We sell welding cells to job shops that make steel frames and brackets. We want our own floor-mounted six-axis arc welding robot arm. Cabinet, power source and fence come separately.

1. We expect to sell 400 a year. Factory cost is at most €12,000, without torch and feeder, with tooling spread over three years.
2. It carries 6 kg, with the centre of mass up to 80 mm ahead of the tool face and 50 mm off its axis. Reach is 1.43 m, from the first axis to the wrist centre.
3. The three main axes reach at least 150°/s and the wrist axes 250°/s. The base swings through at least 280°, and the tool turns at least 300° each way.
4. It returns to a point within ±0.1 mm.
5. The forearm, with its torch cable, enters a 260 mm gap between fixture posts without snagging.
6. Our torch has a 24 mm cable and draws 350 A at 60% duty. The tool face has a 55 mm spigot and six M4 threads on a 64 mm circle.
7. Wire and feeder ride on the robot. Spools are 270 × 100 mm with a 52 mm bore, or ISO 544 S300. The supports hold 20 kg of wire and a 15 kg feeder.
8. Four M16 anchors stand on a 300 mm square. The foot with its sockets fits a 400 × 520 mm plate. Ready to weld, the robot weighs under 210 kg.
9. Supply is 220 V single-phase, with drives rated at 4,450 W together. Protection is IP54.
10. If control fails, mechanical stops catch the three main axes at full speed (ISO 10218-1). After a power cut it resumes without homing, and drives can be changed and re-zeroed on site.
11. We mill, turn, laser-cut, bend, weld, paint and assemble. Regular suppliers cast in sand and metal moulds, forge, extrude, mould plastics and rubber, print, cut gears, grind, heat-treat and plate.

---

**The torch cable decides the wrist**

I start with the 260 mm gap. If the 24 mm torch cable hangs beside a solid wrist, it needs a loop to follow the bending. At six diameters' radius that loop is 2 × 144 = 288 mm across, wider than the gap by itself. So the cable goes through the middle of the forearm and the tool flange, and J4 and J6 must be hollow.

For J6 the simple choice is a hollow strain wave unit. The one I use at J4 has a 57 mm bore but a 144 mm flange, and only 135 mm is free between the fork's arms. I use a spur ring gear round a 45 mm bore instead: 76 teeth of module 1, driven by an 18-tooth pinion. A 110 mm motor inside the wrist would lie in the cable's way, so both wrist motors lie across the rear of the fork and drive forward by belts under the side covers. Over those covers the forearm is 226 mm wide.

J6's power reaches the wrist on the J5 axis, through two belts in series, a cross shaft and a mitre pair. This couples J6 to J5, and the controller must cancel it. Gear play shows directly at the torch, so the pinion runs in an eccentric sleeve that shifts its centre by ±0.17 mm until the mesh is tight. Pinion and ring are hobbed from tempered 42CrMo4 on their ground journals and then only nitrided, so no quench distorts them.

**Reach, and what each axis must hold**

The shoulder stands 160 mm ahead of J1 and the lower arm is 600 mm long. The wrist centre lies 650 mm ahead of J3 and 182 mm above it, which is 675 mm in a straight line. Together that is 1,435 mm.

The worst case for J2 is the arm stretched level. With estimated link masses, the moment is 33×0.25 + 23×0.6 + 12×1.06 + 4.4×1.33 + 6×1.47 = 49.4 kg m, or about 485 N m. A 5 N m motor through a 121:1 cycloidal reducer at 85% would give 514 N m rated. That holds for the 3.6 kg feeder I choose, but a 15 kg one adds 11.4×9.81×0.47 = 53 N m, and 538 N m exceeds it. So I take 145:1 in the same size: 5×145×0.85 = 616 N m, capped at the reducer's own 600, with 4,230 rpm for 175°/s. To spare the stops, the amplifiers are limited to 12.5 A, which keeps the peak at 1,286 N m. The next smaller motor, 1 kW at 3.2 N m, gives 394 N m and can't hold the arm without a balancing spring. I take the larger motor and leave the spring out. J1 gets the same motor and reducer, which keeps the number of spares down.

- J3 holds 12×0.46 + 4.4×0.73 + 6×0.87 = 14.0 kg m, or 137 N m. A 750 W motor through 126:1 gives 242 N m rated.
- J4 sees the tool's 12 N m and a few more from the wrist. A 400 W motor, a 32:50 belt and a 50:1 strain wave unit give 48 N m.
- J5 holds 6×9.81×0.2 + 4.4×9.81×0.06 = 14 N m. A 150 W motor through 70:1 gives 24 N m.
- J6 holds 6×9.81×0.05 = 2.9 N m. The same motor through 30:1 gives 12 N m rated. The second belt limits the peak to 24 N m.

The six motors add up to 4,450 W. Full speed asks up to 4,300 rpm of them (J4: 330/6 × 78), which is above their rated speed, so the order states it. Each has a brake and a multi-turn absolute encoder.

The motors of J1 to J3 sit on their axes, straight into their reducers, whose own bearings carry the links. J4's motor can't, because the cable is there. It lies in a lobe beside the axis, and a guide tube with a 50 mm bore takes the torch cable and two 9 mm motor cables past the spinning input shaft.

**Iron below, aluminium above**

Base, turret and lower arm are iron; the castings from the elbow housing outward are A356 aluminium, because J2 has to hold them up. The lower arm stays in ductile iron for stiffness: aluminium in the same section would bend about 2.4 times as much. Strength doesn't decide it. At the upper cable window the shank is roughly a 129 × 63 mm box with 6 mm walls, and J2's whole peak torque would stress it to about 20 MPa. J1's bends it sideways, with at most 38 MPa across the window; tripled at the window's edge that is 115 MPa, and ductile iron endures about 180.

The base is a drum with a centre column for the J1 carrier. A 22 mm floor joins the two and takes the tilting moment. J2's peak torque alone asks 1286/(2×0.3) = 2.1 kN of each anchor on the lifting side, which is little for an M16. A full-speed catch at J2 asks 327/0.13/(2×0.3) = 4.2 kN on average and more at its peak, so anchors and floor must be worked out with the larger stops.

Cost settles the casting process. The three iron castings are sand cast in any case. If a pressure die for each of the six aluminium ones costs €40,000 on average, six spread over 1,200 arms add €200 to each; sand patterns at a tenth of that add €20. Sand casting also takes the cores that these hollow links need. In return I accept draft, walls of 4 mm and more, and machining on every seat. Both carrier seats of the lower arm are finished in one clamping, since they set J2 and J3 parallel.

Flat brackets and motor plates are laser-cut steel, some bent. Pulleys, shafts and flanges are turned, and the teeth milled or hobbed. Motors, reducers, bearings, seals, belts, mitre gears, connectors, feeder and torch are bought.

**350 A through a turning base**

At 60% duty the current is 350×√0.6 = 271 A rms. One 70 mm² cable is too stiff to roll inside the base, so two flexible 35 mm² leads run there in a U of 85 mm radius on one side of the column. The signal and motor harness rolls on the other side. Above the turret a single 70 mm² cable runs outside the lower arm to the feeder. The cores for J3 to J6 and the feeder climb through the hollow arm in a conduit.

The feeder stands behind the elbow, in line with J4, so the torch cable runs straight in. It carries the welding voltage and therefore stands on laminate, with bushed screws. The spool hangs on the turret, where its weight doesn't load J2.

**Stops, assembly and service**

Software limits act first. At J1, a lug on the turret meets buffers on a steel tongue, which bends in a full-speed hit and is then replaced. At J2 and J3 polyurethane buffers catch the arm. I estimate 308 J against the 330 J that a J2 buffer absorbs, and 80 J against 95 J at J3. J2's rotor brings ½×0.0006×443² = 59 J of that, 18 J more than it would at 121:1, and a 15 kg feeder adds another 19 J. A motor still driven by the failed control adds up to 1,286×0.13 rad = 167 J at J2 and 85 J at J3, more than is left. More height hardly helps at J3: of each 95 J that it adds, the longer push takes 85 J. The buffers must get wider, on stronger lugs, for 308 + 19 + 167 = 494 J at J2 and at least 165 J at J3, which costs some swing. J1's tongue must grow too, and its pins and the turret's lug with it: it takes up 300 J, while the stretched arm's 62 kg m² bring ½×62×3.05² = 290 J and the rotor 59 J, before any push or the 21 J of a 15 kg feeder. The sizes of all three stops, and the swing that they leave, have still to be worked out.

Assembly runs upward: harness into the base, turret with its reducer, lower arm, elbow with both reducers, J3 motor, neck and guide tube, fork, wrist, belts, covers, then wiring and welding gear. The connector plate comes 80 mm back on its service loops. Two cells keep the encoder counts and are changed from outside, one at a time. Each axis has two 5 mm holes that line up at zero, so a two-pin gauge resets it after a motor or belt change. The brake leaves with its motor, so those of J2 and J3 come off one at a time, with the lower arm leant forward, the forearm level ahead, and a taut hoist sling round its neck, between elbow and fork. The sling carries about 137/0.22 = 620 N for J3 and up to 538/0.82 = 660 N for J2, and stays until the new motor's brake holds. Taking off a belt frees its axis too, so the wrist must hang straight down before a motor or belt of J4 to J6 comes off.

**Check against the needs**

1. Cost: not costed; parts, hours and tooling must be priced against the €12,000. Sand patterns, a shared J1/J2 drive and the missing balancer serve it.
2. Payload: met by static torque on every axis. At full stretch J2 holds 485 N m of its rated 600, or 81%, and 538 N m with a 15 kg feeder, or 90%, so its heating is to be tested. Reach: met, 1,435 mm.
3. Speed: the ratios give 175°/s or more on the main axes and 330°/s or more at the wrist, with the motors ordered for 4,300 rpm; lifting the loaded arm at full stretch that fast takes J2 past its rated power, so it is to be tested. Base swing: 330° as drawn, of which the larger J1 stop must leave 280°. Tool turn ±360°: met.
4. Repeatability: to be tested. Reducers and the J6 belts decide it.
5. Gap: met with J4 at zero, 226 mm over the covers, with the torch cable inside. Rolled by about 30°, the forearm would span the whole 260 mm, so it must go in unrolled.
6. Tool face: met, 55 mm spigot and six M4 on 64 mm. Current: the twin leads should run about 35 K warm, to be tested.
7. Spools: both types fit, on a 50 mm hub in a guard 310 mm wide inside. The 20 kg and 15 kg supports are to be load-tested.
8. Anchors: met, four 18 mm holes on a 300 mm square. Foot: met, 340 × 451 mm over the socket levers. Mass: my link estimates add up to about 190 kg, which is the specified figure, and to about 206 kg with 20 kg of wire and a 15 kg feeder. That is under 210 kg, but only just, so the first arm must be weighed.
9. Supply and power: met, 220 V motors of 4,450 W together. IP54: to be tested.
10. Stops: missed until they grow. J1's takes up only 300 of 349 J even if its motor is dead, and those of J2 and J3 fail if a motor still pushes; without a push these two are to be tested, with only about 7% in hand at J2, and next to nothing with a 15 kg feeder. Restart: met for 2×2.4 Ah/1 mA = 4,800 h without power, before which the cells must be changed. Re-zeroing: met, by the two holes on each axis. Motors can be changed on site, but the J1 reducer is screwed down from under the base, so the robot must be lifted off its anchors to change it, and bolted to an open stand, with turret and arm hung from a hoist, before anyone reaches under: the screws undone there are all that hold them on the base. The stand is a tool that we weld and send with each new J1 reducer: four legs of 80 × 80 × 8 mm angle, 600 mm high and tied together at top and foot. It stands on the robot's own floor anchors, takes the base on four M16 bolts on the same square, and leaves 200 mm open between its legs.
11. Processes: met for castings, plates, turned parts and gears. A spring winder for the spool's drag spring and a maker for the battery board have still to be found.

I accept some tight places. The torch adapter passes the right fork arm with 2 mm to spare. A very limp welding cable may hang within 10 mm of the J1 stop block, so the larger block mustn't grow toward it. With J3 more than 77° down, J4 must stay within ±150°, or a side cover meets the lower arm. The controller bars that corner, and the poses in which the arm would reach its own base.

The model that follows doesn't have the larger stops yet. They hold up its release, and so do the tests of J2's heating and of all three stops, the costing, the search for the two missing suppliers, the weighing and the other tests listed above.

design.py (build123d, millimetres) builds the pieces and their assembly, and ends with product, the parts list, where each made piece names the folder of its shop programs. Its other words: bodies: what moves as one, the first standing still; joins: how the copies of a body hold; joints: a tree, each at 0 in the pose drawn; couples: gears, screws, belts and cables; cables: drawn only; order: each copy with the way it comes from, and how far; show: about six seconds of the product at work; stands: false if it is held, hung or bolted down; mounted: what a wall, door or bench holds; yearly: how many are made in a year; spec: the ratings, loads, sizes and flows of such a product; drives: what moves each axis; tools: tool points with their payload; unit: two parts of one bought reducer or screw; tolerances: datums, sizes and fits that matter, by piece. Part 1 of 5:

FILE: design.py
"""Six-axis arc welding robot with a hollow wrist: 6 kg payload, 1.43 m reach.

Each link has its own frame, with X forward, Y to the robot's left and Z up when the lower arm
stands upright and the forearm lies level. Castings and plates are drawn in their link's frame,
round pieces and bought units about their own Z axis.
"""
import math
from bisect import bisect
from functools import cache
from itertools import accumulate
from typing import NamedTuple

from build123d import *


# ---------------------------------------------------------------- axes
SHOULDER_X, SHOULDER_Z = 160, 405  # J2 from J1 and from the floor
ARM_LENGTH = 600  # J2 to J3
ELBOW_RISE = 182  # J3 to the J4 axis
FOREARM_LENGTH = 650  # J3 to the wrist centre, along J4
FLANGE_X = 112  # wrist centre to the tool flange
LEAN, DIP, BEND = -49, 47, 92

BASE = Rot(0, 0, -90)
ARM = BASE * Pos(SHOULDER_X, 0, SHOULDER_Z) * Rot(0, LEAN, 0)
ELBOW = ARM * Pos(0, 0, ARM_LENGTH) * Rot(0, DIP, 0)
FOREARM = ELBOW * Pos(0, 0, ELBOW_RISE)
WRIST = FOREARM * Pos(FOREARM_LENGTH, 0, 0) * Rot(0, BEND, 0)
TURRET = BASE

X, Y, Z = Vector(1, 0, 0), Vector(0, 1, 0), Vector(0, 0, 1)
ORIGIN = Vector(0, 0, 0)

# ---------------------------------------------------------------- shop standards
DRAFT = math.tan(math.radians(1.2))
LEAD = 0.6  # lead-in chamfer of seats and spigots
EDGE = 0.3  # machined edges that a hand meets are broken by so much
BLEND = 10  # where the bodies of a casting run into each other
GASKET_T, GASKET = 1, 0.8  # sheet, and as squeezed
TIGHT, SLIP = 0.02, 0.03  # interference of a pressed ring or diamond pin, and play of a slip or bonded fit
PITCH = {3: 0.5, 4: 0.7, 5: 0.8, 6: 1, 8: 1.25, 10: 1.5, 12: 1.75, 14: 1, 16: 1.5, 20: 1.5, 25: 1.5, 32: 1.5}  # ISO coarse threads; fine ones from M14, for glands
TAP_DRILL = {3: 2.5, 4: 3.3, 5: 4.2, 6: 5, 8: 6.8, 10: 8.5, 12: 10.2, 14: 13, 16: 14.5, 20: 18.5, 25: 23.5, 32: 30.5}
CLEAR = {3: 3.4, 4: 4.5, 5: 5.5, 6: 6.6, 8: 9, 10: 11, 12: 13.5}
CAP_HEAD = {3: (5.5, 2.5), 4: (7, 3), 5: (8.5, 4), 6: (10, 5), 8: (13, 6), 10: (16, 8), 12: (18, 10)}  # ISO 4762: head, key
POINT, JIG_POINT = math.tan(math.radians(20)), math.tan(math.radians(31))  # height of a drill's point over its radius: 140 degrees, and 118 in a jig
KEY = {8: (3, 1.8, 1.4), 10: (3, 1.8, 1.4), 14: (5, 3, 2.3), 16: (5, 3, 2.3), 19: (6, 3.5, 2.8), 65: (3, 1.8, 1.4)}  # DIN 6885 by shaft: width and height, depth in the shaft, depth in the hub
REAM, COUNTERSUNK = 0.2, 2.24  # what a reamer takes, and an ISO 10642 head over its thread
CORD, GROOVE_W, GROOVE_DEPTH = 2, 3, 1.5  # O-rings, squeezed by a quarter
RUBBER_FIT = 0.4  # seals and grommets are so much larger than their bores
ACETAL_FIT = 0.1  # a pin that is pressed into acetal is so much larger than its hole
MOTOR_LAND = 12  # depth of a motor's pilot bore


# ---------------------------------------------------------------- outlines
def facing(at, out):
    """The plane through a point that looks along out."""
    return Plane(at, x_dir=Y if abs(out.X) > 0.9 else X, z_dir=out)


def on(at, out, turn=0):
    """Where a round piece sits: its origin on a point, its Z along out."""
    return facing(at, out).location * Rot(0, 0, turn)


def plan(z=0):
    return Plane.XY.offset(z)


def side(y=0):
    return Plane.XZ.offset(-y)


def end(x=0):
    return Plane.YZ.offset(x)


def polar(r, angle):
    return r * math.cos(math.radians(angle)), r * math.sin(math.radians(angle))


def spaced(count, first=0):
    return [first + 360 * k / count for k in range(count)]


def ring(at, out, circle, angles):
    """Points on a bolt circle."""
    return [facing(at, out).from_local_coords(polar(circle / 2, a)) for a in angles]


def moved(spots, by):
    return [p + by for p in spots]


def arcs(circles, grow=0):
    """The arcs (start, middle, end) of a line led anticlockwise round circles (u, v, r). A negative r makes a hollow."""
    normals = []
    for (u0, v0, r0), (u1, v1, r1) in zip(circles, circles[1:] + circles[:1]):
        normals.append(math.atan2(v1 - v0, u1 - u0) - math.acos((r0 - r1) / math.hypot(u1 - u0, v1 - v0)))
    out = []
    for (u, v, r), enter, leave in zip(circles, normals[-1:] + normals, normals):
        sweep = (leave - enter) % math.tau if r > 0 else -((enter - leave) % math.tau)
        out.append([(u + (r + grow) * math.cos(a), v + (r + grow) * math.sin(a)) for a in (enter, enter + sweep / 2, leave)])
    return out


def outline(circles, plane=Plane.XY, grow=0):
    """The sketch inside those arcs and their tangents."""
    bends, edges = arcs(circles, grow), []
    for bend, following in zip(bends, bends[1:] + bends[:1]):
        edges += [Edge.make_three_point_arc(*bend), Edge.make_line(bend[2], following[0])]
    return plane * Face(Wire(edges))


def along(circles, inset, angles):
    """Points inside an outline by so much, where it faces those angles on each of its circles."""
    return [(u + polar(r - inset, a)[0], v + polar(r - inset, a)[1]) for (u, v, r), some in zip(circles, angles) for a in some]


def box(u0, u1, v0, v1, r):
    """The corner circles of a rounded rectangle."""
    return [(u0 + r, v0 + r, r), (u1 - r, v0 + r, r), (u1 - r, v1 - r, r), (u0 + r, v1 - r, r)]


def swung(circles, angle, about=(0, 0)):
    """Circles turned about their origin and moved to a point."""
    c, s = polar(1, angle)
    return [(about[0] + u * c - v * s, about[1] + u * s + v * c, r) for u, v, r in circles]


def drafted(circles, plane, low, parting, high, grow=0):
    """Sections of a cast prism: widest on the parting, and drawn in toward both ends."""
    return [outline(circles, plane(h), grow - DRAFT * abs(h - parting)) for h in sorted({low, parting, high})]


def profile(points, at=ORIGIN, out=Z):
    """The half section of a round shape, from corners (r, height) or (r, height, radius)."""
    face = Face(Wire.make_polygon([p[:2] for p in points]))
    for p in points:
        if len(p) == 3:
            face = face.fillet_2d(p[2], [min(face.vertices(), key=lambda v: math.dist((v.X, v.Y), p[:2]))])
    frame = facing(at, out)
    return Plane(at, x_dir=frame.x_dir, z_dir=-frame.y_dir) * face


def tube(inner, outer, low, high):
    """The half section of a plain ring, from its diameters."""
    return [(inner / 2, low), (outer / 2, low), (outer / 2, high), (inner / 2, high)]


def stepped(outside, inside=(), lead=0.4):
    """The half section of a turned piece, from lengths (diameter, from, to) in rising order; outer corners are chamfered where there is room."""
    corners = [(d / 2, z) for d, *ends in outside for z in ends]
    bore = [(d / 2, z) for d, *ends in inside for z in ends][::-1]
    corners += bore or [(0, outside[-1][2]), (0, outside[0][1])]
    points = []
    for a, b, c in zip(corners[-1:] + corners, corners, corners[1:] + corners[:1]):
        convex = (b[0] - a[0]) * (c[1] - b[1]) - (b[1] - a[1]) * (c[0] - b[0]) > 0
        if convex and b[0] and min(math.dist(a, b), math.dist(b, c)) > 2.2 * lead:
            points += [tuple(v + (w - v) * lead / math.dist(b, q) for v, w in zip(b, q)) for q in (a, c)]
        else:
            points.append(b)
    return points


def with_bore(section, d):
    """A solid half section round a plain bore."""
    return [(max(r, d / 2), z) for r, z in section]


def rim_at(part, axis, level):
    """The outer edges of the flat faces at that height on an axis."""
    return [e for f in part.faces().filter_by(axis).filter_by_position(axis, level - 0.01, level + 0.01) for e in f.outer_wire().edges()]


# ---------------------------------------------------------------- machined features
class Holes(NamedTuple):
    """Like holes in one face. A tapped one is drawn at its major diameter."""
    spots: list
    out: Vector
    d: float
    depth: float
    tapped: bool = False
    through: bool = True
    sink: tuple = ()  # counterbore: diameter, depth
    reamed: bool = False
    fine: float = 0  # pitch of a fine thread
    cone: bool = False  # the counterbore ends in a countersink
    runout: float = 0  # of the drill, past a reamer
    point: float = POINT

    @property
    def pitch(self):
        return self.fine or PITCH[self.d]

    @property
    def core(self):
        """The drill's diameter."""
        return self.d - self.fine if self.fine else TAP_DRILL[self.d] if self.tapped else round(self.d - REAM * self.reamed, 1)

    def drilled(self):
        """The depth of the full drill diameter."""
        return self.depth + (0 if self.through else 3 * self.pitch if self.tapped else self.runout)

    def countersink(self):
        """Its diameter and its depth, where it starts in the cone of the counterbore's drill."""
        return self.sink[0] - 2, self.sink[1] + JIG_POINT

    def section(self):
        r, core = self.d / 2, self.core / 2
        mouth = [(self.sink[0] / 2, 0), (self.sink[0] / 2, -self.sink[1]), (r, -self.sink[1])] if self.sink else [(r, 0)]
        if self.cone:
            d, sunk = self.countersink()
            mouth[2:] = [(d / 2, -sunk), (r, r - d / 2 - sunk)]
        runout = [(core, -self.depth), (core, -self.drilled())] if self.drilled() > self.depth else []
        return [(0, 0), *mouth, (r, -self.depth), *runout, (0, -self.drilled() - (0 if self.through else core * self.point))]

    def cutters(self):
        one = Solid.revolve(profile(self.section()), 360, Axis.Z)
        return [one.moved(on(p, self.out)) for p in self.spots]


def tapped(spots, out, size, depth, through=False):
    return Holes(spots, out, size, depth, True, through)


def clearance(spots, out, size, depth, sink=()):
    return Holes(spots, out, CLEAR[size], depth, sink=sink)


def dowelled(spots, out, d, depth, through=False):
    return Holes(spots, out, d, depth, through=through, reamed=True, runout=1)


def port(at, out, depth):
    """The thread of a grease plug or a hose fitting."""
    return Holes([at], out, PLUG, depth, True, fine=PLUG_PITCH)


def zero_hole(at, out):
    """One of the two holes at an axis that lie in line when it stands at zero: a gauge with two pins then enters both."""
    return Holes([at + out], out, *ZERO_HOLE, through=False, reamed=True, point=JIG_POINT)


class Seat(NamedTuple):
    """A stepped bore: (diameter, depth) a step, with a third word on those that fit and so have a lead-in."""
    at: Vector
    out: Vector
    steps: list

    def cutters(self):
        points, top = [(0, 0)], 0
        for d, depth, *fit in self.steps:
            points += [(d / 2 + LEAD, -top), (d / 2, -top - LEAD)] if fit else [(d / 2, -top)]
            points.append((d / 2, -depth))
            top = depth
        return [Solid.revolve(profile([*points, (0, -top)], self.at, self.out), 360, Axis(self.at, self.out))]


class Groove(NamedTuple):
    """A face groove for an O-ring of that bore."""
    at: Vector
    out: Vector
    bore: float

    def cutters(self):
        middle = self.bore + CORD
        return [Solid.revolve(profile(tube(middle - GROOVE_W, middle + GROOVE_W, -GROOVE_DEPTH, 0), self.at, self.out), 360, Axis(self.at, self.out))]


class Stop(NamedTuple):
    """A buffer on a cast lug, in the lower arm's plane: the middle of its seat, and the way it looks in the side view."""
    at: Vector
    angle: float
    size: tuple  # diameter, height, stud and its length
    root: float = 0  # length of the lug behind the seat

    @property
    def out(self):
        return side().from_local_coords(polar(1, self.angle))

    def side_view(self, back, front, spare, r):
        """The corner circles of a box about the seat, so much wider than the buffer."""
        half = self.size[0] / 2 + spare
        return swung(box(back, front, -half, half, r), self.angle, (self.at.X, self.at.Z))

    def notch(self):
        """What is milled away in front of the seat, with room for the buffer to bulge."""
        return self.side_view(0, 50, 11, 10.5)

    def hole(self):
        return tapped([self.at], self.out, self.size[2], self.size[3] + 2.5)


def ring_seat(feature):
    """Where an O-ring lies in a groove or recess, squeezed from both sides."""
    return on(feature.at - feature.out * GROOVE_DEPTH / 2, feature.out)


def motor_seat(at, out, spigot):
    """A motor's pilot bore, with a recess for the O-ring round its spigot."""
    return Seat(at, out, [(spigot + 2 * GROOVE_W, GROOVE_DEPTH), (spigot, MOTOR_LAND, "H7")])


def machine(*features):
    """Cuts holes, seats and grooves from the piece that is being built."""
    if features:
        add([cutter for feature in features for cutter in feature.cutters()], mode=Mode.SUBTRACT, clean=False)


# ---------------------------------------------------------------- sculpted bodies
def section(x, y0, y1, z0, z1, n, mid, slope):
    """The outline across X at x: y0 to y1 wide at height mid, z0 to z1 high; n = 2 is an ellipse, 6 nearly square."""
    y, half, edges = (y0 + y1) / 2, (y1 - y0) / 2, []
    for high in (z1 - mid, z0 - mid):
        lean = min(slope * abs(high), 0.6 * half)
        turns = [k * math.pi / 400 for k in range(401)]
        rise = [abs(math.sin(t)) ** (2 / n) if 0 < k < 400 else 0 for k, t in enumerate(turns)]
        fine = [(x, y + (half - lean * r) * math.copysign(abs(math.cos(t)) ** (2 / n), math.cos(t)), mid + high * r) for t, r in zip(turns, rise)]
        run = [0, *accumulate(map(math.dist, fine, fine[1:]))]
        spots = [(bisect(run, s := run[-1] * k / 16) - 1, s) for k in range(1, 16)]
        between = [[a + (b - a) * (s - run[i]) / (run[i + 1] - run[i]) for a, b in zip(fine[i], fine[i + 1])] for i, s in spots]
        points = [Vector(*p) for p in (fine[0], *between, fine[-1])]
        ways = [Vector(0, -lean, way * high).normalized() * (run[-1] / 16) for way in (1, -1)]
        edges.append(Edge.make_spline(points, ways, parameters=list(range(17)), scale=False))
    return Wire(edges)


def eased(rows, count):
    """Rows at even steps, on curves that pass through the given ones and never overshoot them."""
    steps = [b[0] - a[0] for a, b in zip(rows, rows[1:])]
    rates = [[(v - u) / h for u, v in zip(a, b)] for a, b, h in zip(rows, rows[1:], steps)]
    slopes = [rates[0], *([2 * p * q / (p + q) if p * q > 0 else 0 for p, q in zip(a, b)] for a, b in zip(rates, rates[1:])), rates[-1]]
    out = []
    for i in range(count):
        s, k = i * sum(steps) / (count - 1), 0
        while k < len(steps) - 1 and s > steps[k]:
            s, k = s - steps[k], k + 1
        t, h = s / steps[k], steps[k]
        out.append([(1 + 2 * t) * (1 - t) ** 2 * a + t * (1 - t) ** 2 * h * p + t * t * (3 - 2 * t) * b + t * t * (t - 1) * h * q
                    for a, b, p, q in zip(rows[k], rows[k + 1], slopes[k], slopes[k + 1])])
    return out


def sculpted(rows, parting, count, wall=0):
    """Sections of a link that rises along Z and parts across Y, from rows (z, back, front, right, left, fullness)."""
    upright = Plane(ORIGIN, x_dir=Z, z_dir=Y)
    return [upright * Face(section(z, back + wall, front - wall, right + wall, left - wall, n, parting, 1.5 * DRAFT))
            for z, back, front, right, left, n in eased(rows, count)]


# ---------------------------------------------------------------- bought drive units, to catalogue sizes
class Motor(NamedTuple):
    """An AC servo with holding brake and absolute encoder."""
    frame: float
    length: float
    spigot: float
    circle: float
    screw: int
    flange: float
    shaft: float
    reach: float  # of the shaft, from the flange


class Cycloid(NamedTuple):
    """A two-stage cycloidal reducer; heights count from the carrier's face."""
    outer: float
    spigot: float
    circle: float
    screw: int
    carrier: float
    carrier_circle: float
    carrier_screw: int
    flange_from: float
    flange_to: float
    height: float
    motor_face: float
    o_ring: float  # on the carrier's face, inside its screws
    ratio: int


MAIN_MOTOR = Motor(110, 182, 95, 130, 8, 12, 19, 55)
ELBOW_MOTOR = Motor(90, 156, 80, 100, 6, 10, 16, 35)
ROLL_MOTOR = Motor(60, 114, 50, 70, 4, 8, 14, 30)
WRIST_MOTOR = Motor(40, 110, 30, 46, 3, 7, 8, 25)
MAIN_GEAR = Cycloid(183, 152, 168, 8, 134, 92, 12, 20, 40, 70, 143, 60, 145)
ELBOW_GEAR = Cycloid(133, 113, 123, 5, 94, 68, 12, 18, 36, 62, 160, 38, 126)
CASE_SCREWS, CORNERS = spaced(16, 11.25), spaced(4, 45)
CARRIER_SCREWS = [52, 90, 128, -52, -90, -128]  # two rows of three
CARRIER_PIN = (8, 20)  # between the rows
PILOT = 4  # a carrier stands so deep in its link
CASE_GROOVE = 12  # from a case's flange to the O-ring on its spigot
POWER_PLUG, ENCODER_PLUG, HYBRID_PLUG, PLUG_NUT = 23, 17, 15, 10  # M23, M17 and M15 round connectors, and the length of their thread
WAVE_RATIO = 50  # both strain wave reducers
PLUG, PLUG_PITCH, PLUG_LENGTH = 10, 1, 8  # DIN 906 plugs: their taper thread wedges tight, and is drawn straight
ZERO_HOLE, SMALL_PIN = (5, 6), (4, 12)  # diameter and length
DIAMOND_LAND, DIAMOND_FLANK, DIAMOND_PLAY = 0.2, 30, 0.02  # a diamond pin's head: its lands over its diameter, the angle of its flanks, and its f7 fit
INPUT_STEM, INPUT_REACH, INPUT_GRIP = 22, 30, 20  # a cycloidal reducer's input gear


class Pulley(NamedTuple):
    """An HTD 5M pulley with one rim; its mate has the rim on the other side. Z runs from the rim's back toward the teeth."""
    teeth: int
    bore: float
    hub: float = 0
    behind: float = 0  # length of a hub behind the rim
    ahead: float = 0  # length of a hub beyond the teeth

    @property
    def pitch_d(self):
        return self.teeth * BELT_PITCH / math.pi

    @property
    def tip(self):
        return round(self.pitch_d - 2 * BELT_CORD, 1)

    @property
    def screw_z(self):
        return -self.behind / 2 if self.behind else RIM + TEETH_W + 3.2

    def half_section(self):
        lengths = [(self.hub, -self.behind, 0)] * bool(self.behind) + [(self.tip + 2 * RIM_RISE, 0, RIM), (self.tip, RIM, RIM + TEETH_W)]
        lengths += [(self.hub, RIM + TEETH_W, RIM + TEETH_W + self.ahead)] * bool(self.ahead)
        return stepped(lengths, [(self.bore, lengths[0][1], lengths[-1][2])])

    def set_screw(self):
        return tapped([Vector(self.hub / 2, 0, self.screw_z)], X, 4, self.hub / 2 - self.bore / 2 + 1.5, True)

    def slot(self):
        return HubSlot(self.bore, -self.behind, RIM + TEETH_W + self.ahead)


def centres(length, a, b):
    """The centre distance that a stock belt gives between two pulleys."""
    straight = length - math.pi * (a.pitch_d + b.pitch_d) / 2
    return (straight + math.sqrt(straight ** 2 - 2 * (a.pitch_d - b.pitch_d) ** 2)) / 4


# Belt drives of the wrist
BELT_PITCH, BELT_CORD, BELT_W, BELT_BACK = 5, 0.57, 9, 1.7
TEETH_W, RIM, RIM_RISE = 10, 1.5, 2.5
TOOTH_DEPTH, TOOTH_ROOT, TOOTH_TIP, TOOTH_FLARE = 2.2, 1.6, 0.48, 6  # the HTD 5M groove: depth, radii and flank angle
J4_MOTOR_PULLEY, J4_PULLEY = Pulley(32, 14, 28, behind=11), Pulley(50, 65, 80, behind=18.5)
J5_MOTOR_PULLEY, J5_PULLEY = Pulley(20, 8, 20, behind=8), Pulley(28, 10)
J6_MOTOR_PULLEY, J6_PULLEY = Pulley(14, 8, 20, behind=8), Pulley(50, 10, 25, ahead=10.5)
IDLER_WHEEL, IDLER_PINION = Pulley(36, 16), Pulley(18, 16)
J4_BELT, J5_BELT, J6_FIRST_BELT, J6_SECOND_BELT = 475, 635, 340, 390
J4_SLANT, J5_SLANT, IDLER_SLANT, J6_SLANT = -35, 12.3, 12, 18
SLIDE = 2  # a motor plate slides so far each way to tension its belt
PLATE_T = 3

# ---------------------------------------------------------------- base
FOOT, FOOT_PAD, FOOT_T, BOLT_SQUARE, BOLT_HOLE, LIFT_PITCH = 340, 60, 20, 300, 18, 260
BASE_PARTING, WEB, WEB_TOP = 3, 304, 16
DRUM_R, DRUM_TOP, DRUM_WALL = 157, 195, 8
BASE_FLOOR = 25  # the floor ties the column to the drum, and takes the whole tilting moment
BOX_X, BOX_HALF, BOX_NECK, BOX_TOP, BOX_ROUND = -240, 86, 73, 178, 6
BOX_PLAN = [(BOX_X - 12, BOX_HALF - 14, 14), (BOX_X - 12, 14 - BOX_HALF, 14), (BOX_X + 22, 26 - BOX_HALF, 26), (BOX_X + 66, -BOX_NECK - 30, -30), (-110, 14 - BOX_NECK, 14),
            (-110, BOX_NECK - 14, 14), (BOX_X + 66, BOX_NECK + 30, -30), (BOX_X + 22, BOX_HALF - 26, 26)]
PAD_IN, PAD_OUT = FOOT / 2 - FOOT_PAD, FOOT / 2 - 12
FOOT_PADS = [swung([(PAD_IN + 28, PAD_IN + 12, 12), (PAD_OUT, PAD_IN + 12, 12), (PAD_OUT, PAD_OUT, 12), (PAD_IN + 12, PAD_OUT, 12), (PAD_IN + 12, PAD_IN + 28, 12)], turn) for turn in spaced(4)]
WEB_BLEND = [(WEB / 2 + 8, PAD_IN - 6, -8), (WEB / 2 + 9, PAD_IN + 6, 3)]  # where the web runs into a pad
WEB_PLAN = [circle for turn in spaced(4) for circle in swung(WEB_BLEND + [(v, u, r) for u, v, r in WEB_BLEND[::-1]], turn)]
BOX_WINDOW = box(-62, 62, BASE_FLOOR + 2, 164, 10)
J1_FACE = Vector(0, 0, 189)  # the J1 carrier's face
COLUMN_R, COLUMN_CEILING = 75, 169
# J1's stop is a dowelled foot with a tongue between two buffers. The tongue bears the motor's peak; hit at full speed it bends, takes up 300 J, and is replaced
STOP_Z, STOP_H, STOP_FOOT, STOP_HALF, TONGUE_TIP, TONGUE_HALF = BOX_TOP + 2, 26, (-234, -200), 60, -160, 10
STOP_X, STOP_PIN, BUFFER = sum(STOP_FOOT) / 2, (10, 28), (25, 15, 6, 9)  # buffer: diameter, height, stud and its length
STOP_SIDE = [(STOP_FOOT[0] + 4, 4 - STOP_HALF, 4), (STOP_FOOT[1] - 4, 4 - STOP_HALF, 4), (STOP_FOOT[1] + 8, -TONGUE_HALF - 8, -8), (TONGUE_TIP - 2, 2 - TONGUE_HALF, 2)]
STOP_PLAN = STOP_SIDE + [(x, -y, r) for x, y, r in STOP_SIDE[::-1]]
STOP_PAD = box(STOP_FOOT[0] - 2, STOP_FOOT[1] + 2, -STOP_HALF - 2, STOP_HALF + 2, 6)
CONNECTOR_PLATE, CONNECTOR_T, CONNECTOR_PLATE_X = box(-80, 80, 7, 172, 8), 5, BOX_X - GASKET
PLATE_OUT = CONNECTOR_PLATE_X - CONNECTOR_T
SOCKETS_Z, SOCKET_Y, SOCKET_CUT, SOCKET_PITCH, SOCKET_DEPTH = (50, 106), 10, (66, 35), (83, 32), 15  # size 10B heavy-duty connectors; their levers face away from each other
SOCKET_FLANGE, SOCKET_WINDOW = box(-46.5, 46.5, -21.5, 21.5, 5), box(-SOCKET_CUT[0] / 2, SOCKET_CUT[0] / 2, -SOCKET_CUT[1] / 2, SOCKET_CUT[1] / 2, 3)
TERMINAL_AT, TERMINAL_D, TERMINAL_BODY, TERMINAL_STUD = (-48, 82), 14, 22, (10, 18, 30)  # feed-through of the welding current, and its stud: thread, from, to
BOOT_Z, BOOT_REACH = 25, 32  # where the cable leaves the lug on such a stud
GAS_AT, EARTH_AT, DRAIN_AT, TAIL = (-49, 110), (-49, 58), (-49, 39), 13  # and how far the fittings reach in from their faces
BOARD_Z, BOARD_SIZE, BOARD_PITCH, BOARD_T, BOARD_HOLE, STANDOFF, STANDOFF_HOLE = 146, (56, 32), (48, 24), 1.6, 3.2, 12, 4.2
BOARD_CORNER, BOARD_PLUG, CELL_PLUGS = 2, (15, 2), [(-14, 8), (-14, -4)]
# Two cells share the encoders' load, and are changed from outside, one at a time
HOLDER_SPOTS, HOLDER_THREAD, HOLDER_LENGTH, HOLDER_HEAD, CAP_THREAD, CELL = [(-44, BOARD_Z), (44, BOARD_Z)], 20, 50, 9, 16, (14.3, 50.3)
# The harness of J1 is tied into one band. It is clamped to the floor, and rolls on a wear ring
CONDUIT, WELDING_CABLE, WELDING_LEAD, POWER_LEAD, HYBRID_LEAD, ENCODER_LEAD, BUNDLE, TORCH_CABLE, LINER = 25, 16, 11, 11, 9, 6, 17, 24, 8
WEAR_RING, CLAMP_R, CLAMP_ANGLE, CLAMP_PITCH, CLAMP_BAR = (174, 290, 3), 116, 146, 54, (66, 4)
PAD_W, PAD_T, CLAMP_H, NIP = 47, 16, 44, 1  # the rubber pads of clamp and saddles are squeezed by NIP
BAND = [(4, 15, CONDUIT), (-16, 7.5, POWER_LEAD), (-15, 31, ENCODER_LEAD), (-16, 20, POWER_LEAD), (-6, 30, ENCODER_LEAD)]  # outward, upward, diameter
# The welding current has a way of its own, round the column's other side: two leads with air between them, in a U of 7.7 diameters' radius
TWIN, TWIN_CLAMP_H = [(-14, 7.5, WELDING_LEAD), (1, 7.5, WELDING_LEAD)], 18
BAND_FLOOR = BASE_FLOOR + WEAR_RING[2]

ANCHORS = [Vector(x * BOLT_SQUARE / 2, y * BOLT_SQUARE / 2, 0) for x in (-1, 1) for y in (-1, 1)]
ANCHOR_HOLES = Holes(ANCHORS, -Z, BOLT_HOLE, FOOT_T + 1)
ANCHOR_FACES = [Seat(p + Z * (FOOT_T + 1), Z, [(33, 1)]) for p in ANCHORS]  # for ISO 7089 washers M16
LIFT_HOLES = tapped([Vector(x * LIFT_PITCH / 2, y * BOLT_SQUARE / 2, 0) for x in (-1, 1) for y in (-1, 1)], -Z, 10, FOOT_T + 1, True)
LIFT_FACES = [Seat(p + Z * (FOOT_T + 1), Z, [(26, 1)]) for p in LIFT_HOLES.spots]  # level with the anchors' faces, so a DIN 580 eye bears all round
J1_CARRIER_SEAT = Seat(J1_FACE + Z * PILOT, Z, [(MAIN_GEAR.carrier, PILOT, "H7")])
J1_CARRIER_GROOVE = Groove(J1_FACE, Z, MAIN_GEAR.o_ring)
J1_CARRIER_HOLES = clearance(ring(Z * COLUMN_CEILING, -Z, MAIN_GEAR.carrier_circle, CARRIER_SCREWS), -Z, 12, J1_FACE.Z - COLUMN_CEILING, (22, 1))
J1_CARRIER_PIN = dowelled(ring(J1_FACE, Z, MAIN_GEAR.carrier_circle, [0]), Z, CARRIER_PIN[0], CARRIER_PIN[1] / 2)
J1_DRAIN = port(J1_FACE, Z, J1_FACE.Z - COLUMN_CEILING)
HOSE_HOLE = Holes([Vector(-COLUMN_R - 5, 0, DRAIN_AT[1])], -X, 14, 16)  # a hose leads J1's old grease out to the connector plate
EARTH_FACE = Seat(Vector(-COLUMN_R - 5, 0, 62), -X, [(20, 4)])  # bare metal under the base's earth lug
EARTH_HOLE = tapped([EARTH_FACE.at + X * EARTH_FACE.steps[0][1]], -X, 5, 10, True)
STOP_HOLES = tapped([Vector(STOP_X, y, STOP_Z) for y in (-46, -13, 13, 46)], Z, 10, STOP_Z - 164, True)
STOP_PINS = dowelled([Vector(STOP_X, y, STOP_Z) for y in (-29.5, 29.5)], Z, STOP_PIN[0], 11)
STOP_BLOCK_HOLES = clearance([Vector(p.X, p.Y, STOP_H) for p in STOP_HOLES.spots], Z, 10, STOP_H, (18, 11))
STOP_BLOCK_PINS = dowelled([Vector(p.X, p.Y, STOP_H) for p in STOP_PINS.spots], Z, STOP_PIN[0], STOP_H, True)
BUFFER_HOLE = tapped([Vector(TONGUE_TIP - 14, TONGUE_HALF, STOP_H / 2)], Y, BUFFER[2], 2 * TONGUE_HALF, True)
CLAMP_HOLES, TWIN_CLAMP_HOLES = (tapped([Vector(*polar(CLAMP_R + way * CLAMP_PITCH / 2, hand * CLAMP_ANGLE), BASE_FLOOR) for way in (-1, 1)], Z, 5, 13) for hand in (1, -1))
J1_ZEROS = [zero_hole(Vector(0, -DRUM_R, DRUM_TOP + dz), -Y) for dz in (-10, 14)]
PLATE_HOLES = tapped([Vector(BOX_X, y, z) for y in (-73, 73) for z in (16, 90, 163)], -X, 5, 10)
SOCKET_SPOTS = [Vector(PLATE_OUT, SOCKET_Y + y * SOCKET_PITCH[0] / 2, z + dz * SOCKET_PITCH[1] / 2) for z in SOCKETS_Z for y in (-1, 1) for dz in (-1, 1)]
STANDOFF_SPOTS = [Vector(PLATE_OUT, y * BOARD_PITCH[0] / 2, BOARD_Z + z * BOARD_PITCH[1] / 2) for y in (-1, 1) for z in (-1, 1)]

# ---------------------------------------------------------------- turret
SKIRT_Z, DECK_EDGE, DECK_TOP, TURRET_WALL = DRUM_TOP + 2, 260, 270, 8
# A greased V-ring sits in a groove of the skirt. Its thin lip runs on the base's rim with 0.1 N a millimetre, and drags 3 N m
V_RING, V_RING_W, SKIRT_BEAD = 290, 8, (140, 12)  # its seat and its fitted width; radius and height of the bead that holds the groove
V_RING_GROOVE = (V_RING, V_RING + 18, SKIRT_Z, DRUM_TOP + V_RING_W)
BOSS_R, BOSS_TOP, MOTOR_PAD = 97, 296, MAIN_MOTOR.frame / 2 + 3
J1_SEAT_Z, J1_MOTOR = J1_FACE.Z + MAIN_GEAR.flange_to, J1_FACE + Z * MAIN_GEAR.motor_face
J2 = Vector(SHOULDER_X, 0, SHOULDER_Z)
J2_FACE_Y = -78  # the J2 carrier's face
J2_SEAT_Y, J2_MOTOR = J2_FACE_Y + MAIN_GEAR.flange_to, J2 + Y * (J2_FACE_Y + MAIN_GEAR.motor_face)
J1_MOTOR_PAD = box(-MOTOR_PAD, MOTOR_PAD, -MOTOR_PAD, MOTOR_PAD, 12)
J2_MOTOR_PAD = box(J2.X - MOTOR_PAD, J2.X + MOTOR_PAD, J2.Z - MOTOR_PAD, J2.Z + MOTOR_PAD, 14)
BARREL_R, BARREL_LIP, J2_PAD_ROOT = 101, -72, 10
HOOD_Y, HOOD_SLANT, SCOOP_R, SCOOP_FLOOR = 55, 18, 92, 19  # the hood round the J2 motor is cut back toward the front
COLUMN_ROWS = [(222, 20, 150, -100, 96, 2.1), (250, 20, 161, -96, 88, 2.3), (275, 36, 173, -73, 62, 3.2), (300, 58, 194, -70, 40, 4.2), (330, 78, 224, -69, 24, 5), (356, 92, 243, -68, 16, 5)]
LUG = [(163, 186.5, 2.5), (172, 189, 5), (168, 238, 5), (156, 247, 5), (153, 203, 2), (158, 193, -2.5)]  # meets a buffer just past 165 degrees
LUG_HALF = 12
SPOOL_PAD, SPOOL_PAD_Y = box(-58, 42, 214, 254, 8), 159
GLAND_PAD, GLAND_Z, GLAND_T, GLAND_WINDOW = box(-152, -100, -81, 81, 10), 278, 5, box(-143, -109, -61, 61, 16)
GLAND_SPOTS = [Vector(-126, y, GLAND_Z + GASKET + GLAND_T) for y in (-4, -46, 44)]  # conduit, welding terminal and motor leads: a 52 mm ring spanner goes round each gland
# Two clips on a tongue of the gland plate hold the welding cable high, and aim its loop away from the arm
TONGUE_ROOT, TONGUE_ANGLE, TONGUE_CLIPS = (GLAND_SPOTS[1].X, GLAND_SPOTS[1].Y), -50, (98, 120)
GLAND_PLATE = [GLAND_PAD[0], *swung([(TONGUE_CLIPS[-1] - 2, -10, 18)], TONGUE_ANGLE, TONGUE_ROOT), (-90, -61, -10), *GLAND_PAD[2:]]
# The lower arm meets a polyurethane buffer 1.5 degrees outside each end of J2's range. Squeezed to half its height, one takes up 330 J;
# the stretched arm brings 308 J at full speed, with its load, its rotor and its fall
FLANK_Y, STOP_BACKING = -72, 24
J2_STOPS = [Stop(Vector(107, -100, 249), 36, (50, 25, 10, 12), 40), Stop(Vector(52, -100, 294), 120, (40, 40, 10, 12), 56)]

J1_CASE_SEAT = Seat(Z * J1_SEAT_Z, -Z, [(MAIN_GEAR.spigot, MAIN_GEAR.height - MAIN_GEAR.flange_to + 2, "H7")])
J1_CASE_HOLES = tapped(ring(Z * J1_SEAT_Z, -Z, MAIN_GEAR.circle, CASE_SCREWS), -Z, 8, 17)
J2_CASE_SEAT = Seat(J2 + Y * BARREL_LIP, -Y, [(MAIN_GEAR.outer + 3, J2_SEAT_Y - BARREL_LIP), (MAIN_GEAR.spigot, J2_FACE_Y + MAIN_GEAR.height + 2 - BARREL_LIP, "H7")])
J2_CASE_HOLES = tapped(ring(J2 + Y * J2_SEAT_Y, -Y, MAIN_GEAR.circle, CASE_SCREWS), -Y, 8, 17)
J1_MOTOR_SEAT, J2_MOTOR_SEAT = motor_seat(J1_MOTOR, Z, MAIN_MOTOR.spigot), motor_seat(J2_MOTOR, Y, MAIN_MOTOR.spigot)
J1_MOTOR_HOLES, J2_MOTOR_HOLES = (tapped(ring(s.at, s.out, MAIN_MOTOR.circle, CORNERS), s.out, 8, 15) for s in (J1_MOTOR_SEAT, J2_MOTOR_SEAT))
GEAR_ROOM, GREASE_ROOM = 128, 99  # behind a reducer, and from there to its motor
J1_FILL = port(Vector(0, MOTOR_PAD, 312), Y, 12)
J2_FILL = port(J2 + Vector(0, 1, BARREL_R), Z, BARREL_R - GEAR_ROOM / 2 + 1)
J2_VENT_WAY = side().from_local_coords(polar(1, -62))
J2_VENT = Holes([J2 - Y * 60 + J2_VENT_WAY * BARREL_R], J2_VENT_WAY, 6, 9)  # what weeps from the reducer's lip drains here
SPOOL_PAD_HOLES = tapped([Vector(x, SPOOL_PAD_Y, z) for x in (-44, 28) for z in (224, 244)], Y, 8, 14)
GLAND_PLATE_HOLES = tapped([Vector(x, y, GLAND_Z) for x in (-138, -114) for y in (-73, 73)], Z, 5, 9)
TURRET_EARTH_FACE = Seat(Vector(0, -126, DECK_TOP), Z, [(20, 7)])  # a strap earths the lower arm across J2
TURRET_EARTH_HOLE = tapped([TURRET_EARTH_FACE.at - Z * TURRET_EARTH_FACE.steps[0][1]], Z, 5, 9, True)
J2_ZERO_WAY = Vector(polar(1, 15)[0], 0, -polar(1, 15)[1])
J2_ZEROS = [zero_hole(J2 - Y * 30 + J2_ZERO_WAY * (BARREL_R - 0.5), J2_ZERO_WAY), zero_hole(-Y * 90 + J2_ZERO_WAY * (BARREL_R + 1), J2_ZERO_WAY)]

# ---------------------------------------------------------------- lower arm
ARM_PARTING, ARM_WALL = -98, 6
J3 = Vector(0, 0, ARM_LENGTH)
J3_FACE_Y = -80  # the J3 carrier's face
ARM_ROWS = [(0, -97, 99, -147, -79, 7), (55, -85, 117, -148, -78, 6.5), (110, -61, 123, -148, -78, 5.5), (190, -39, 120, -147, -78, 4.6), (290, -30, 108, -145, -79, 4.2),
            (390, -39, 91, -143, -79, 4.2), (480, -54, 75, -141, -79, 4.4), (550, -65, 68, -138, -80, 5), (600, -67, 67, -136, -80, 5.5)]
ARM_HOLLOW = (112, 520)
SHOULDER_HUB, ELBOW_HUB = (102, -151, 86, -100), (72, -140, 56, -99)  # radius, outer face, recess radius, recess floor
ARM_WINDOWS = [(48, 218), (18, 432)]  # the harness goes in and comes out here
WINDOW_OUTLINES, WINDOW_ROOT = [box(x - 20, x + 20, z - 48, z + 48, 18) for x, z in ARM_WINDOWS], -125
SADDLE_PADS, SADDLE_PAD_Y, SADDLE_PAD_ROOT = [(50, 136), (6, 512)], -152, -120
SADDLE_PAD_OUTLINES = [box(x - 45, x + 45, z - 11, z + 11, 9) for x, z in SADDLE_PADS]
SADDLE_PITCH, SADDLE_LENGTH, SADDLE_T, SADDLE_BEND, SADDLE_ROOM = 70, 84, 1.5, 2, (PAD_W, 29)
SADDLED = [(9, SADDLE_ROOM[1] / 2, CONDUIT), (-13.5, SADDLE_ROOM[1] / 2, WELDING_CABLE)]  # their places in a saddle's pad
EAR, EAR_Y = swung([(70, -62, 10), (126, -66, 10), (168, -8, 8), (70, -10, 10)], 134.3), (-119, -80)  # meets J2's rear buffer

J2_CARRIER_SEAT = Seat(Y * (J2_FACE_Y + PILOT), Y, [(MAIN_GEAR.carrier, PILOT, "H7")])
J3_CARRIER_SEAT = Seat(J3 + Y * (J3_FACE_Y + PILOT), Y, [(ELBOW_GEAR.carrier, PILOT, "H7")])
J2_CARRIER_GROOVE, J3_CARRIER_GROOVE = Groove(Y * J2_FACE_Y, Y, MAIN_GEAR.o_ring), Groove(J3 + Y * J3_FACE_Y, Y, ELBOW_GEAR.o_ring)
J2_CARRIER_HOLES = clearance(ring(Y * SHOULDER_HUB[3], -Y, MAIN_GEAR.carrier_circle, CARRIER_SCREWS), -Y, 12, J2_FACE_Y - SHOULDER_HUB[3], (22, 1))
J3_CARRIER_HOLES = clearance(ring(J3 + Y * ELBOW_HUB[3], -Y, ELBOW_GEAR.carrier_circle, CARRIER_SCREWS), -Y, 12, J3_FACE_Y - ELBOW_HUB[3], (20, 1))
J2_CARRIER_PIN, J3_CARRIER_PIN = (dowelled(ring(at, Y, gear.carrier_circle, [0]), Y, CARRIER_PIN[0], CARRIER_PIN[1] / 2)._replace(runout=0, point=0) for at, gear in ((Y * J2_FACE_Y, MAIN_GEAR), (J3 + Y * J3_FACE_Y, ELBOW_GEAR)))
J2_DRAIN = port(Y * SHOULDER_HUB[3], -Y, J2_FACE_Y - SHOULDER_HUB[3])
J3_DRAIN = port(J3 + Y * ELBOW_HUB[3], -Y, J3_FACE_Y - ELBOW_HUB[3])
ARM_EARTH_FACE = Seat(Vector(60, SHOULDER_HUB[3], 0), -Y, [(20, 1)])
ARM_EARTH_HOLE = tapped([ARM_EARTH_FACE.at + Y * ARM_EARTH_FACE.steps[0][1]], -Y, 5, 8)
SADDLE_HOLES = tapped([Vector(x + way * SADDLE_PITCH / 2, SADDLE_PAD_Y, z) for x, z in SADDLE_PADS for way in (-1, 1)], -Y, 4, 8)

# ---------------------------------------------------------------- elbow
J4 = Vector(0, 0, ELBOW_RISE)
J3_SEAT_Y, J3_MOTOR = J3_FACE_Y + ELBOW_GEAR.flange_to, Y * (J3_FACE_Y + ELBOW_GEAR.motor_face)
KNUCKLE_R, KNUCKLE_Y, KNUCKLE_ROOM, KNUCKLE_BOSS = 73, 75, 100, 3
NOSE_R, NOSE_X, ELBOW_FRONT, ELBOW_BACK, ELBOW_WALL, ELBOW_RIM = 76, 94, 75, -64, 7, 11.5
LOBE_Y, LOBE_DROP = polar(centres(J4_BELT, J4_MOTOR_PULLEY, J4_PULLEY), J4_SLANT)
LOBE = (LOBE_Y, ELBOW_RISE + LOBE_DROP)
HOUSING = [(0, ELBOW_RISE, 73), (-52, 93, 22), (*LOBE, 54)]
BELT_CASE = HOUSING[::2]  # what the rear cover closes
LEDGE_X, LEDGE_T = -32, 13  # wall that carries the rear bearing
J4_MOTOR, J4_PLATE_T = Vector(-48, *LOBE), 4  # on the floor of the belt pocket
SHAFT_CAP = (62, 16)  # the motor's shaft and its pulley's hub reach through the cover, into a cap: bore and depth
J4_WINDOW, J4_NOTCH = (swung(corners, J4_SLANT, LOBE) for corners in (box(-33, 33, -31.5, 31.5, 13), box(-63, 0, -12, 12, 8)))  # the notch passes the motor's plug
J4_PLATE, J4_PLATE_SPOTS = [(0, 0, 40.5), (-46, 24, 10), (-73, 0, 8), (-46, -24, 10)], [(-45, -22), (-72, 0), (-45, 22)]
J3_BOSS = ELBOW_GEAR.outer + 3
J3_MOTOR_PAD = [(-37, -36, 10), (0, -37, 10), (37, -36, 10), (37, 36, 10), (0, 37, 10), (-37, 36, 10)]
KNUCKLE_SLOT = (28, 50, 59, 42)  # from y, to y, floor radius, top
FEEDER_PAD, FEEDER_PAD_X, FEEDER_PAD_ROOT = box(-19, 71, 2, 50, 8), -93, -40  # it leaves room to draw the cover back
ELBOW_COVER_T, COVER_X, COVER_ROOM = 6, ELBOW_BACK - GASKET, 3.5
# The harness crosses the lower arm's plane only where the arm never comes, ahead of and above J3. It enters by a rib on the right flank, and leaves at the back
FLANK_RIB, FLANK_RIB_X = [(-69, 70, 6), (-38, 70, 6), (-56, 162, 6), (-69, 162, 6)], 93
ELBOW_GLAND, BUNDLE_GLAND, CONDUIT_THREAD, BUNDLE_THREAD = Vector(64, FLANK_Y, 143), Vector(ELBOW_BACK, -22, 93), 32, 25
# One lug on that rib carries both buffers of J3. Squeezed to half its height, one takes up 95 J; the forearm brings 80 J, and bends the lug with 100 MPa
J3_BUFFER, J3_LUG_Y, J3_LUG_HEEL, J3_LUG_SLANT = (30, 20, 8, 10), (-112, -76), (72, 83.5), 19
J3_LUG = swung([(0, 0, 2), (29.5, 0, 2), (29.5, 30, 2), (*polar(32, 90 + J3_LUG_SLANT), 2)], 0, J3_LUG_HEEL)
J3_STOPS = [Stop(Vector(x, J3_LUG_Y[0] + 16, z), turn - 90, J3_BUFFER) for u, turn in ((15, 0), (-16, J3_LUG_SLANT - 90)) for x, z, _ in swung([(u, -2, 0)], turn, J3_LUG_HEEL)]
J3_LUG_RIB, J3_LUG_X = box(J3_LUG_Y[0] - 4, -56, 77, 119, 4), 105.5  # it is cast as a rib from the parting, and milled free
CLIP_WAY, CLIP_REACH, CLIP_BAND = Vector(0, *polar(1, 146)), 16, (12, 1, 2)  # a clip holds the welding cable on the barrel's shoulder: its band's width, steel and rubber
J4_FLANGE, J4_SPIGOT, J4_CIRCLE, J4_OUTPUT, J4_OUTPUT_CIRCLE, J4_BORE = 144, 118, 131, 100, 74, 57
J4_FLANGE_T, J4_INPUT_X, J4_INPUT, J4_INPUT_CIRCLE, J4_OUTPUT_X = 10, 52, 94, 80, 110
GUIDE_TUBE, GUIDE_FLANGE, GUIDE_SEAL = (54, 50, -74, 122), (83, 3), (54, 65, 6)  # outside, bore, from, to; its flange lies under the J4 screws
J4_BELT_X = LEDGE_X - 1 - J4_PULLEY.behind - RIM - TEETH_W / 2

J3_CASE_SEAT = Seat(Y * J3_SEAT_Y, -Y, [(ELBOW_GEAR.spigot, ELBOW_GEAR.height - ELBOW_GEAR.flange_to + 2, "H7")])
J3_CASE_HOLES = tapped(ring(Y * J3_SEAT_Y, -Y, ELBOW_GEAR.circle, CASE_SCREWS), -Y, 5, 14)
J3_MOTOR_SEAT = motor_seat(J3_MOTOR, Y, ELBOW_MOTOR.spigot)
J3_MOTOR_HOLES = tapped(ring(J3_MOTOR, Y, ELBOW_MOTOR.circle, CORNERS), Y, 6, 12)
J3_FILL = port(Vector(-KNUCKLE_R, 12, -10), -X, 27)
J4_CASE_SEAT = Seat(J4 + X * NOSE_X, X, [(J4_SPIGOT, NOSE_X - ELBOW_FRONT + ELBOW_WALL, "H7")])
J4_CASE_HOLES = tapped(ring(J4 + X * NOSE_X, X, J4_CIRCLE, spaced(12, 15)), X, 5, 12)
J4_BEARING, J4_FLOAT = (65, 85, 10), 1  # the reducer alone locates the shaft: the outer ring is bonded where it comes to lie, so far short of the lip
J4_BEARING_SEAT = Seat(J4 + X * (LEDGE_X + LEDGE_T), X, [(J4_BEARING[1] + SLIP, J4_BEARING[2] + J4_FLOAT, "H8"), (80, LEDGE_T)])
ELBOW_GLAND_FACE, ELBOW_GLAND_HOLE = Seat(ELBOW_GLAND - Y * 4, -Y, [(44, 4)]), tapped([ELBOW_GLAND], -Y, CONDUIT_THREAD, 13)
BUNDLE_HOLES = [tapped([BUNDLE_GLAND], -X, BUNDLE_THREAD, 11), Holes([BUNDLE_GLAND], -X, 22, LEDGE_X + LEDGE_T - ELBOW_BACK)]
CLIP_HOLE = tapped([J4 + CLIP_WAY * NOSE_R], CLIP_WAY, 5, 12, True)
J4_HUB_ROOM = Seat(J4 + X * J4_MOTOR.X, -X, [(96, LEDGE_X - J4_MOTOR.X)])

J4_KEY_HOLE = tapped([J4 + Vector(LEDGE_X - 1 + J4_PULLEY.screw_z, -NOSE_R, 0)], -Y, 6, 12)  # a key reaches the pulley's set screw here
J4_KEY_WAY = Holes(J4_KEY_HOLE.spots, -Y, J4_KEY_HOLE.core, NOSE_R - J4_HUB_ROOM.steps[0][0] / 2 + 1)
J4_PLATE_HOLES = tapped([Vector(J4_MOTOR.X, y, z) for y, z, _ in swung([(*p, 0) for p in J4_PLATE_SPOTS], J4_SLANT, LOBE)], -X, 4, 11)
ELBOW_COVER_HOLES = tapped([Vector(ELBOW_BACK, *p) for p in along(BELT_CASE, 6.5, ((50, 112, 175, 236), (-112, -35, 42)))], -X, 4, 11)
ELBOW_COVER_PINS = dowelled([Vector(ELBOW_BACK, *p) for p in along(BELT_CASE, 6.5, ((145,), (0,)))], -X, SMALL_PIN[0], SMALL_PIN[1] / 2)  # they centre the seal
FEEDER_PAD_HOLES = tapped([Vector(FEEDER_PAD_X, y, z) for y in (4, 54) for z in (13, 39)], -X, 6, 13)
J3_ZEROS = [zero_hole(J3 + Vector(-ELBOW_HUB[0], -90, 0), -X), zero_hole(Vector(-KNUCKLE_R, -30, 0), -X)]

# ---------------------------------------------------------------- forearm
NECK_R, NECK_BORE, NECK_FLOOR, NECK_END, NECK_COLLAR, NECK_FLANGE_T, BELL_R = 48, 86, 122, 343, 56, 14, 73
DUCT, DUCT_X = [(0, 0, 50), (63, -27, 5), (63, 17, 5)], (113, 314)  # the flat-sided duct along the neck's left
NECK_SPIGOT, J4_SPIGOT_OUT, SPIGOT_H, NECK_CIRCLE = 100, 63, 3, 128
NECK_ANGLES, NECK_PIN, KEY_HOLE = [0, 65, 90, 115, 235, 270, 305], (6, 16), 14  # the screws go in from the front, the upper three by capped holes in the crotch
J5 = Vector(FOREARM_LENGTH, 0, 0)
FORK = [(FOREARM_LENGTH, 0, 57), (420, -604, 700), (398, 53, 43), (392, 2, 35), (462, -225, -200)]  # side view of the fork and its covers
FORK_RIM, FORK_SWELL, BELL_X = 11, 2, 365
RIGHT_IN, RIGHT_FLOOR, RIGHT_RIM = -51, -61, -74
LEFT_IN, LEFT_FLOOR, LEFT_RIM = 84, 94, 106
TRUNNION_D, TRUNNION_PILOT, TRUNNION_CIRCLE, TRUNNION_END, TRUNNION_LIP = 55, 30, 39, 100, 2
CROTCH_X, CHAMBER_Z, FORK_BORE = 490, 27, 52
CHAMBER = [(398, 53, 34), (376, 42, 10), (474, 42, 10), (470, 72, 14)]  # room of the two wrist motors
COVER_H, COVER_WALL, COVER_EDGE = 22, 4, 15
COVER_ANGLES = ((-98, 0), (71.5, 78.5, 85.5), (100, 175), (255,), (260,))
COVER_SPOTS = along(FORK, FORK_RIM / 2, COVER_ANGLES)
COVER_GRIP, NOTCH = 7, 8  # under the screws' heads, and the width of the notches that these lie in
NOTCHES = [[(*inner, NOTCH / 2), (*outer, NOTCH / 2)] for inner, outer in zip(COVER_SPOTS, along(FORK, -NOTCH, COVER_ANGLES))]
J5_MOTOR = ring(J5 + Y * RIGHT_FLOOR, -Y, 2 * centres(J5_BELT, J5_MOTOR_PULLEY, J5_PULLEY), [180 - J5_SLANT])[0]
IDLER = ring(J5 + Y * LEFT_FLOOR, -Y, 2 * centres(J6_SECOND_BELT, IDLER_PINION, J6_PULLEY), [180 - IDLER_SLANT])[0]
J6_MOTOR = ring(IDLER, -Y, 2 * centres(J6_FIRST_BELT, J6_MOTOR_PULLEY, IDLER_WHEEL), [180 - J6_SLANT])[0]
WRIST_PLATE, WRIST_PLATE_SPOTS = [(-15, 15, 7), (-15, -37, 7), (33, -14, 7), (33, 15, 7)], [(32, 14), (32, -13), (-13, -37)]
WRIST_WINDOW = box(-23, 23, -21.5, 21.5, 7)
IDLER_CIRCLE, IDLER_ANGLES, IDLER_FOOT = 74, (0, 120, 240), 86
J5_FLANGE, J5_SPIGOT, J5_CIRCLE, J5_OUTPUT, J5_OUTPUT_CIRCLE, J5_FLANGE_T, J5_INPUT_Y, J5_INPUT_CIRCLE = 88, 74, 81, 68, 62, 7, -76, 20
SHIM_RING, MESH_SHIM = (10.1, 13.5, 3), (10.1, 13.5, 0.5)  # behind the J6 pulley, and behind each mitre gear, where it is chosen to close the mesh
J5_BELT_Y = J5_INPUT_Y - TEETH_W / 2
J6_BELT_Y = (LEFT_FLOOR + PLATE_T + 1 + RIM + TEETH_W / 2, TRUNNION_END - TRUNNION_LIP + SHIM_RING[2] + J6_PULLEY.ahead + TEETH_W / 2)
SOCKET_H, KNEE = PLUG_NUT + 1, 0.7  # a small motor's socket; an angled plug turns at KNEE times its size
# A wrist motor slides in without its lead. Its angled socket then looks down through the chamber's floor, and takes its plug from below
WRIST_SOCKET, WRIST_PLUG, GROMMET_HOLE = (10, 19), (14, 20, 28), 40  # behind the cap and under the axis; where the plug's coupling sleeve, body and tail end
GROMMET_SPOTS = [Vector(at.X, at.Y + way * (WRIST_MOTOR.length + WRIST_SOCKET[0]), CHAMBER_Z) for at, way in ((J5_MOTOR, 1), (J6_MOTOR, -1))]

NECK_SEAT = Seat(X * (J4_OUTPUT_X - SPIGOT_H), -X, [(GUIDE_TUBE[0], NECK_FLOOR - J4_OUTPUT_X + SPIGOT_H, "H7")])
NECK_SCREW_FACE = Seat(X * (NECK_FLOOR + 2), X, [(NECK_BORE - 2, 2)])
J4_OUTPUT_HOLES = clearance(ring(X * J4_OUTPUT_X, -X, J4_OUTPUT_CIRCLE, spaced(12, 15)), -X, 5, NECK_FLOOR - J4_OUTPUT_X)
J4_OUTPUT_PIN = dowelled(ring(X * J4_OUTPUT_X, -X, J4_OUTPUT_CIRCLE, [0]), -X, SMALL_PIN[0], SMALL_PIN[1] / 2)
NECK_FLANGE_HOLES = tapped(ring(X * NECK_END, X, NECK_CIRCLE, NECK_ANGLES), X, 6, NECK_FLANGE_T, True)
NECK_PIN_HOLE = dowelled(ring(X * NECK_END, X, NECK_CIRCLE, [180]), X, NECK_PIN[0], NECK_PIN[1] / 2)
J4_ZEROS = [zero_hole(J4 + Vector(NOSE_X - 10, DRAFT * NOSE_X - NOSE_R, 0), -Y), zero_hole(Vector(J4_OUTPUT_X + 10, -DUCT[0][2], 0), -Y)]
FORK_SEAT = Seat(X * NECK_END, -X, [(NECK_SPIGOT, SPIGOT_H + 1, "H7")])
FORK_HOLES = Holes(ring(X * (BELL_X + 7), X, NECK_CIRCLE, NECK_ANGLES), X, CLEAR[6], BELL_X + 7 - NECK_END, sink=(KEY_HOLE, 9.5), cone=True)
FORK_PIN_HOLE = dowelled(NECK_PIN_HOLE.spots, -X, NECK_PIN[0], NECK_PIN[1] / 2 + 0.5)
KEY_HOLES = Holes([Vector(CROTCH_X + 2, p.Y, p.Z) for p in FORK_HOLES.spots if p.Z > CHAMBER_Z], X, KEY_HOLE, 14)
J5_CASE_SEAT = Seat(J5 + Y * RIGHT_FLOOR, -Y, [(J5_SPIGOT, RIGHT_IN - RIGHT_FLOOR, "H7")])
J5_CASE_HOLES = tapped(ring(J5 + Y * RIGHT_FLOOR, -Y, J5_CIRCLE, spaced(12, 15)), -Y, 3, RIGHT_IN - RIGHT_FLOOR, True)
J5_BEARING = (TRUNNION_D, 72, 9)  # bonded into the fork wherever the reducer's own bearing sets it
J5_BEARING_SEAT = Seat(J5 + Y * LEFT_FLOOR, Y, [(J5_BEARING[1] + SLIP, LEFT_FLOOR - LEFT_IN, "H8")])
J5_PLATE_HOLES = tapped([J5_MOTOR + Vector(x, 0, z) for x, z in WRIST_PLATE_SPOTS], -Y, 4, RIGHT_IN - RIGHT_FLOOR, True)
J6_PLATE_HOLES = tapped([J6_MOTOR + Vector(x, 0, z) for x, z in WRIST_PLATE_SPOTS], Y, 4, LEFT_FLOOR - LEFT_IN, True)
IDLER_HOLES = tapped(ring(IDLER, Y, IDLER_CIRCLE, IDLER_ANGLES), Y, 4, LEFT_FLOOR - LEFT_IN, True)
RIGHT_RIM_HOLES, LEFT_RIM_HOLES = (tapped([Vector(x, y, z) for x, z in COVER_SPOTS], out, 4, 10) for y, out in ((RIGHT_RIM, -Y), (LEFT_RIM, Y)))
GROMMET_HOLES = Holes(moved(GROMMET_SPOTS, -Z * 4), -Z, GROMMET_HOLE, 9)

# ---------------------------------------------------------------- wrist
CHEEK_IN, CHEEK_RIGHT, CHEEK_LEFT = 27, RIGHT_IN + 2, LEFT_IN - 2
CHEEK_R, TOWER_HALF, TOWER_TOP = 41, 23.5, -28.5  # the round cheek, and the square one that holds the bevel pair
HEAD = [(6, 0, 64), (-29, 38, 20), (-29, -38, 20)]  # end view of the J6 housing: flat on the right, to pass between the arms
HEAD_TOP, HEAD_PARTING, HEAD_FACE, HEAD_COVER_T, HEAD_COVER_INSET = 60, 76, 96, 12, 0.5
CHEEK = [(0, 0, CHEEK_R), (HEAD_PARTING - 5, -38, 5), (HEAD_PARTING - 5, 38, 5)]
TOWER = box(CHEEK_IN, CHEEK_LEFT + 4.5, -TOWER_HALF - 1, TOWER_HALF + 1, 6)  # as cast
HEAD_CIRCLE, HEAD_ANGLES, HEAD_PIN_ANGLES = 104, (30, 85, 133, -30, -85, -133), (58, -108)
# The J6 pair is cut from tempered bar, on its ground journals, and only nitrided after that, so it runs true. Its flanks bear 830 MPa at J6's peak
MODULE, RING_TEETH, PINION_TEETH, BACKLASH = 1, 76, 18, 0.01
NITRIDE_DEPTH, NITRIDE_HRC = 0.2, 55
PINION_Y = MODULE * (RING_TEETH + PINION_TEETH) / 2
RING_X, PINION_X, J6_BEARING_X, J6_BEARING = (72, 83), (71, 84), 88, (70, 86, 8)
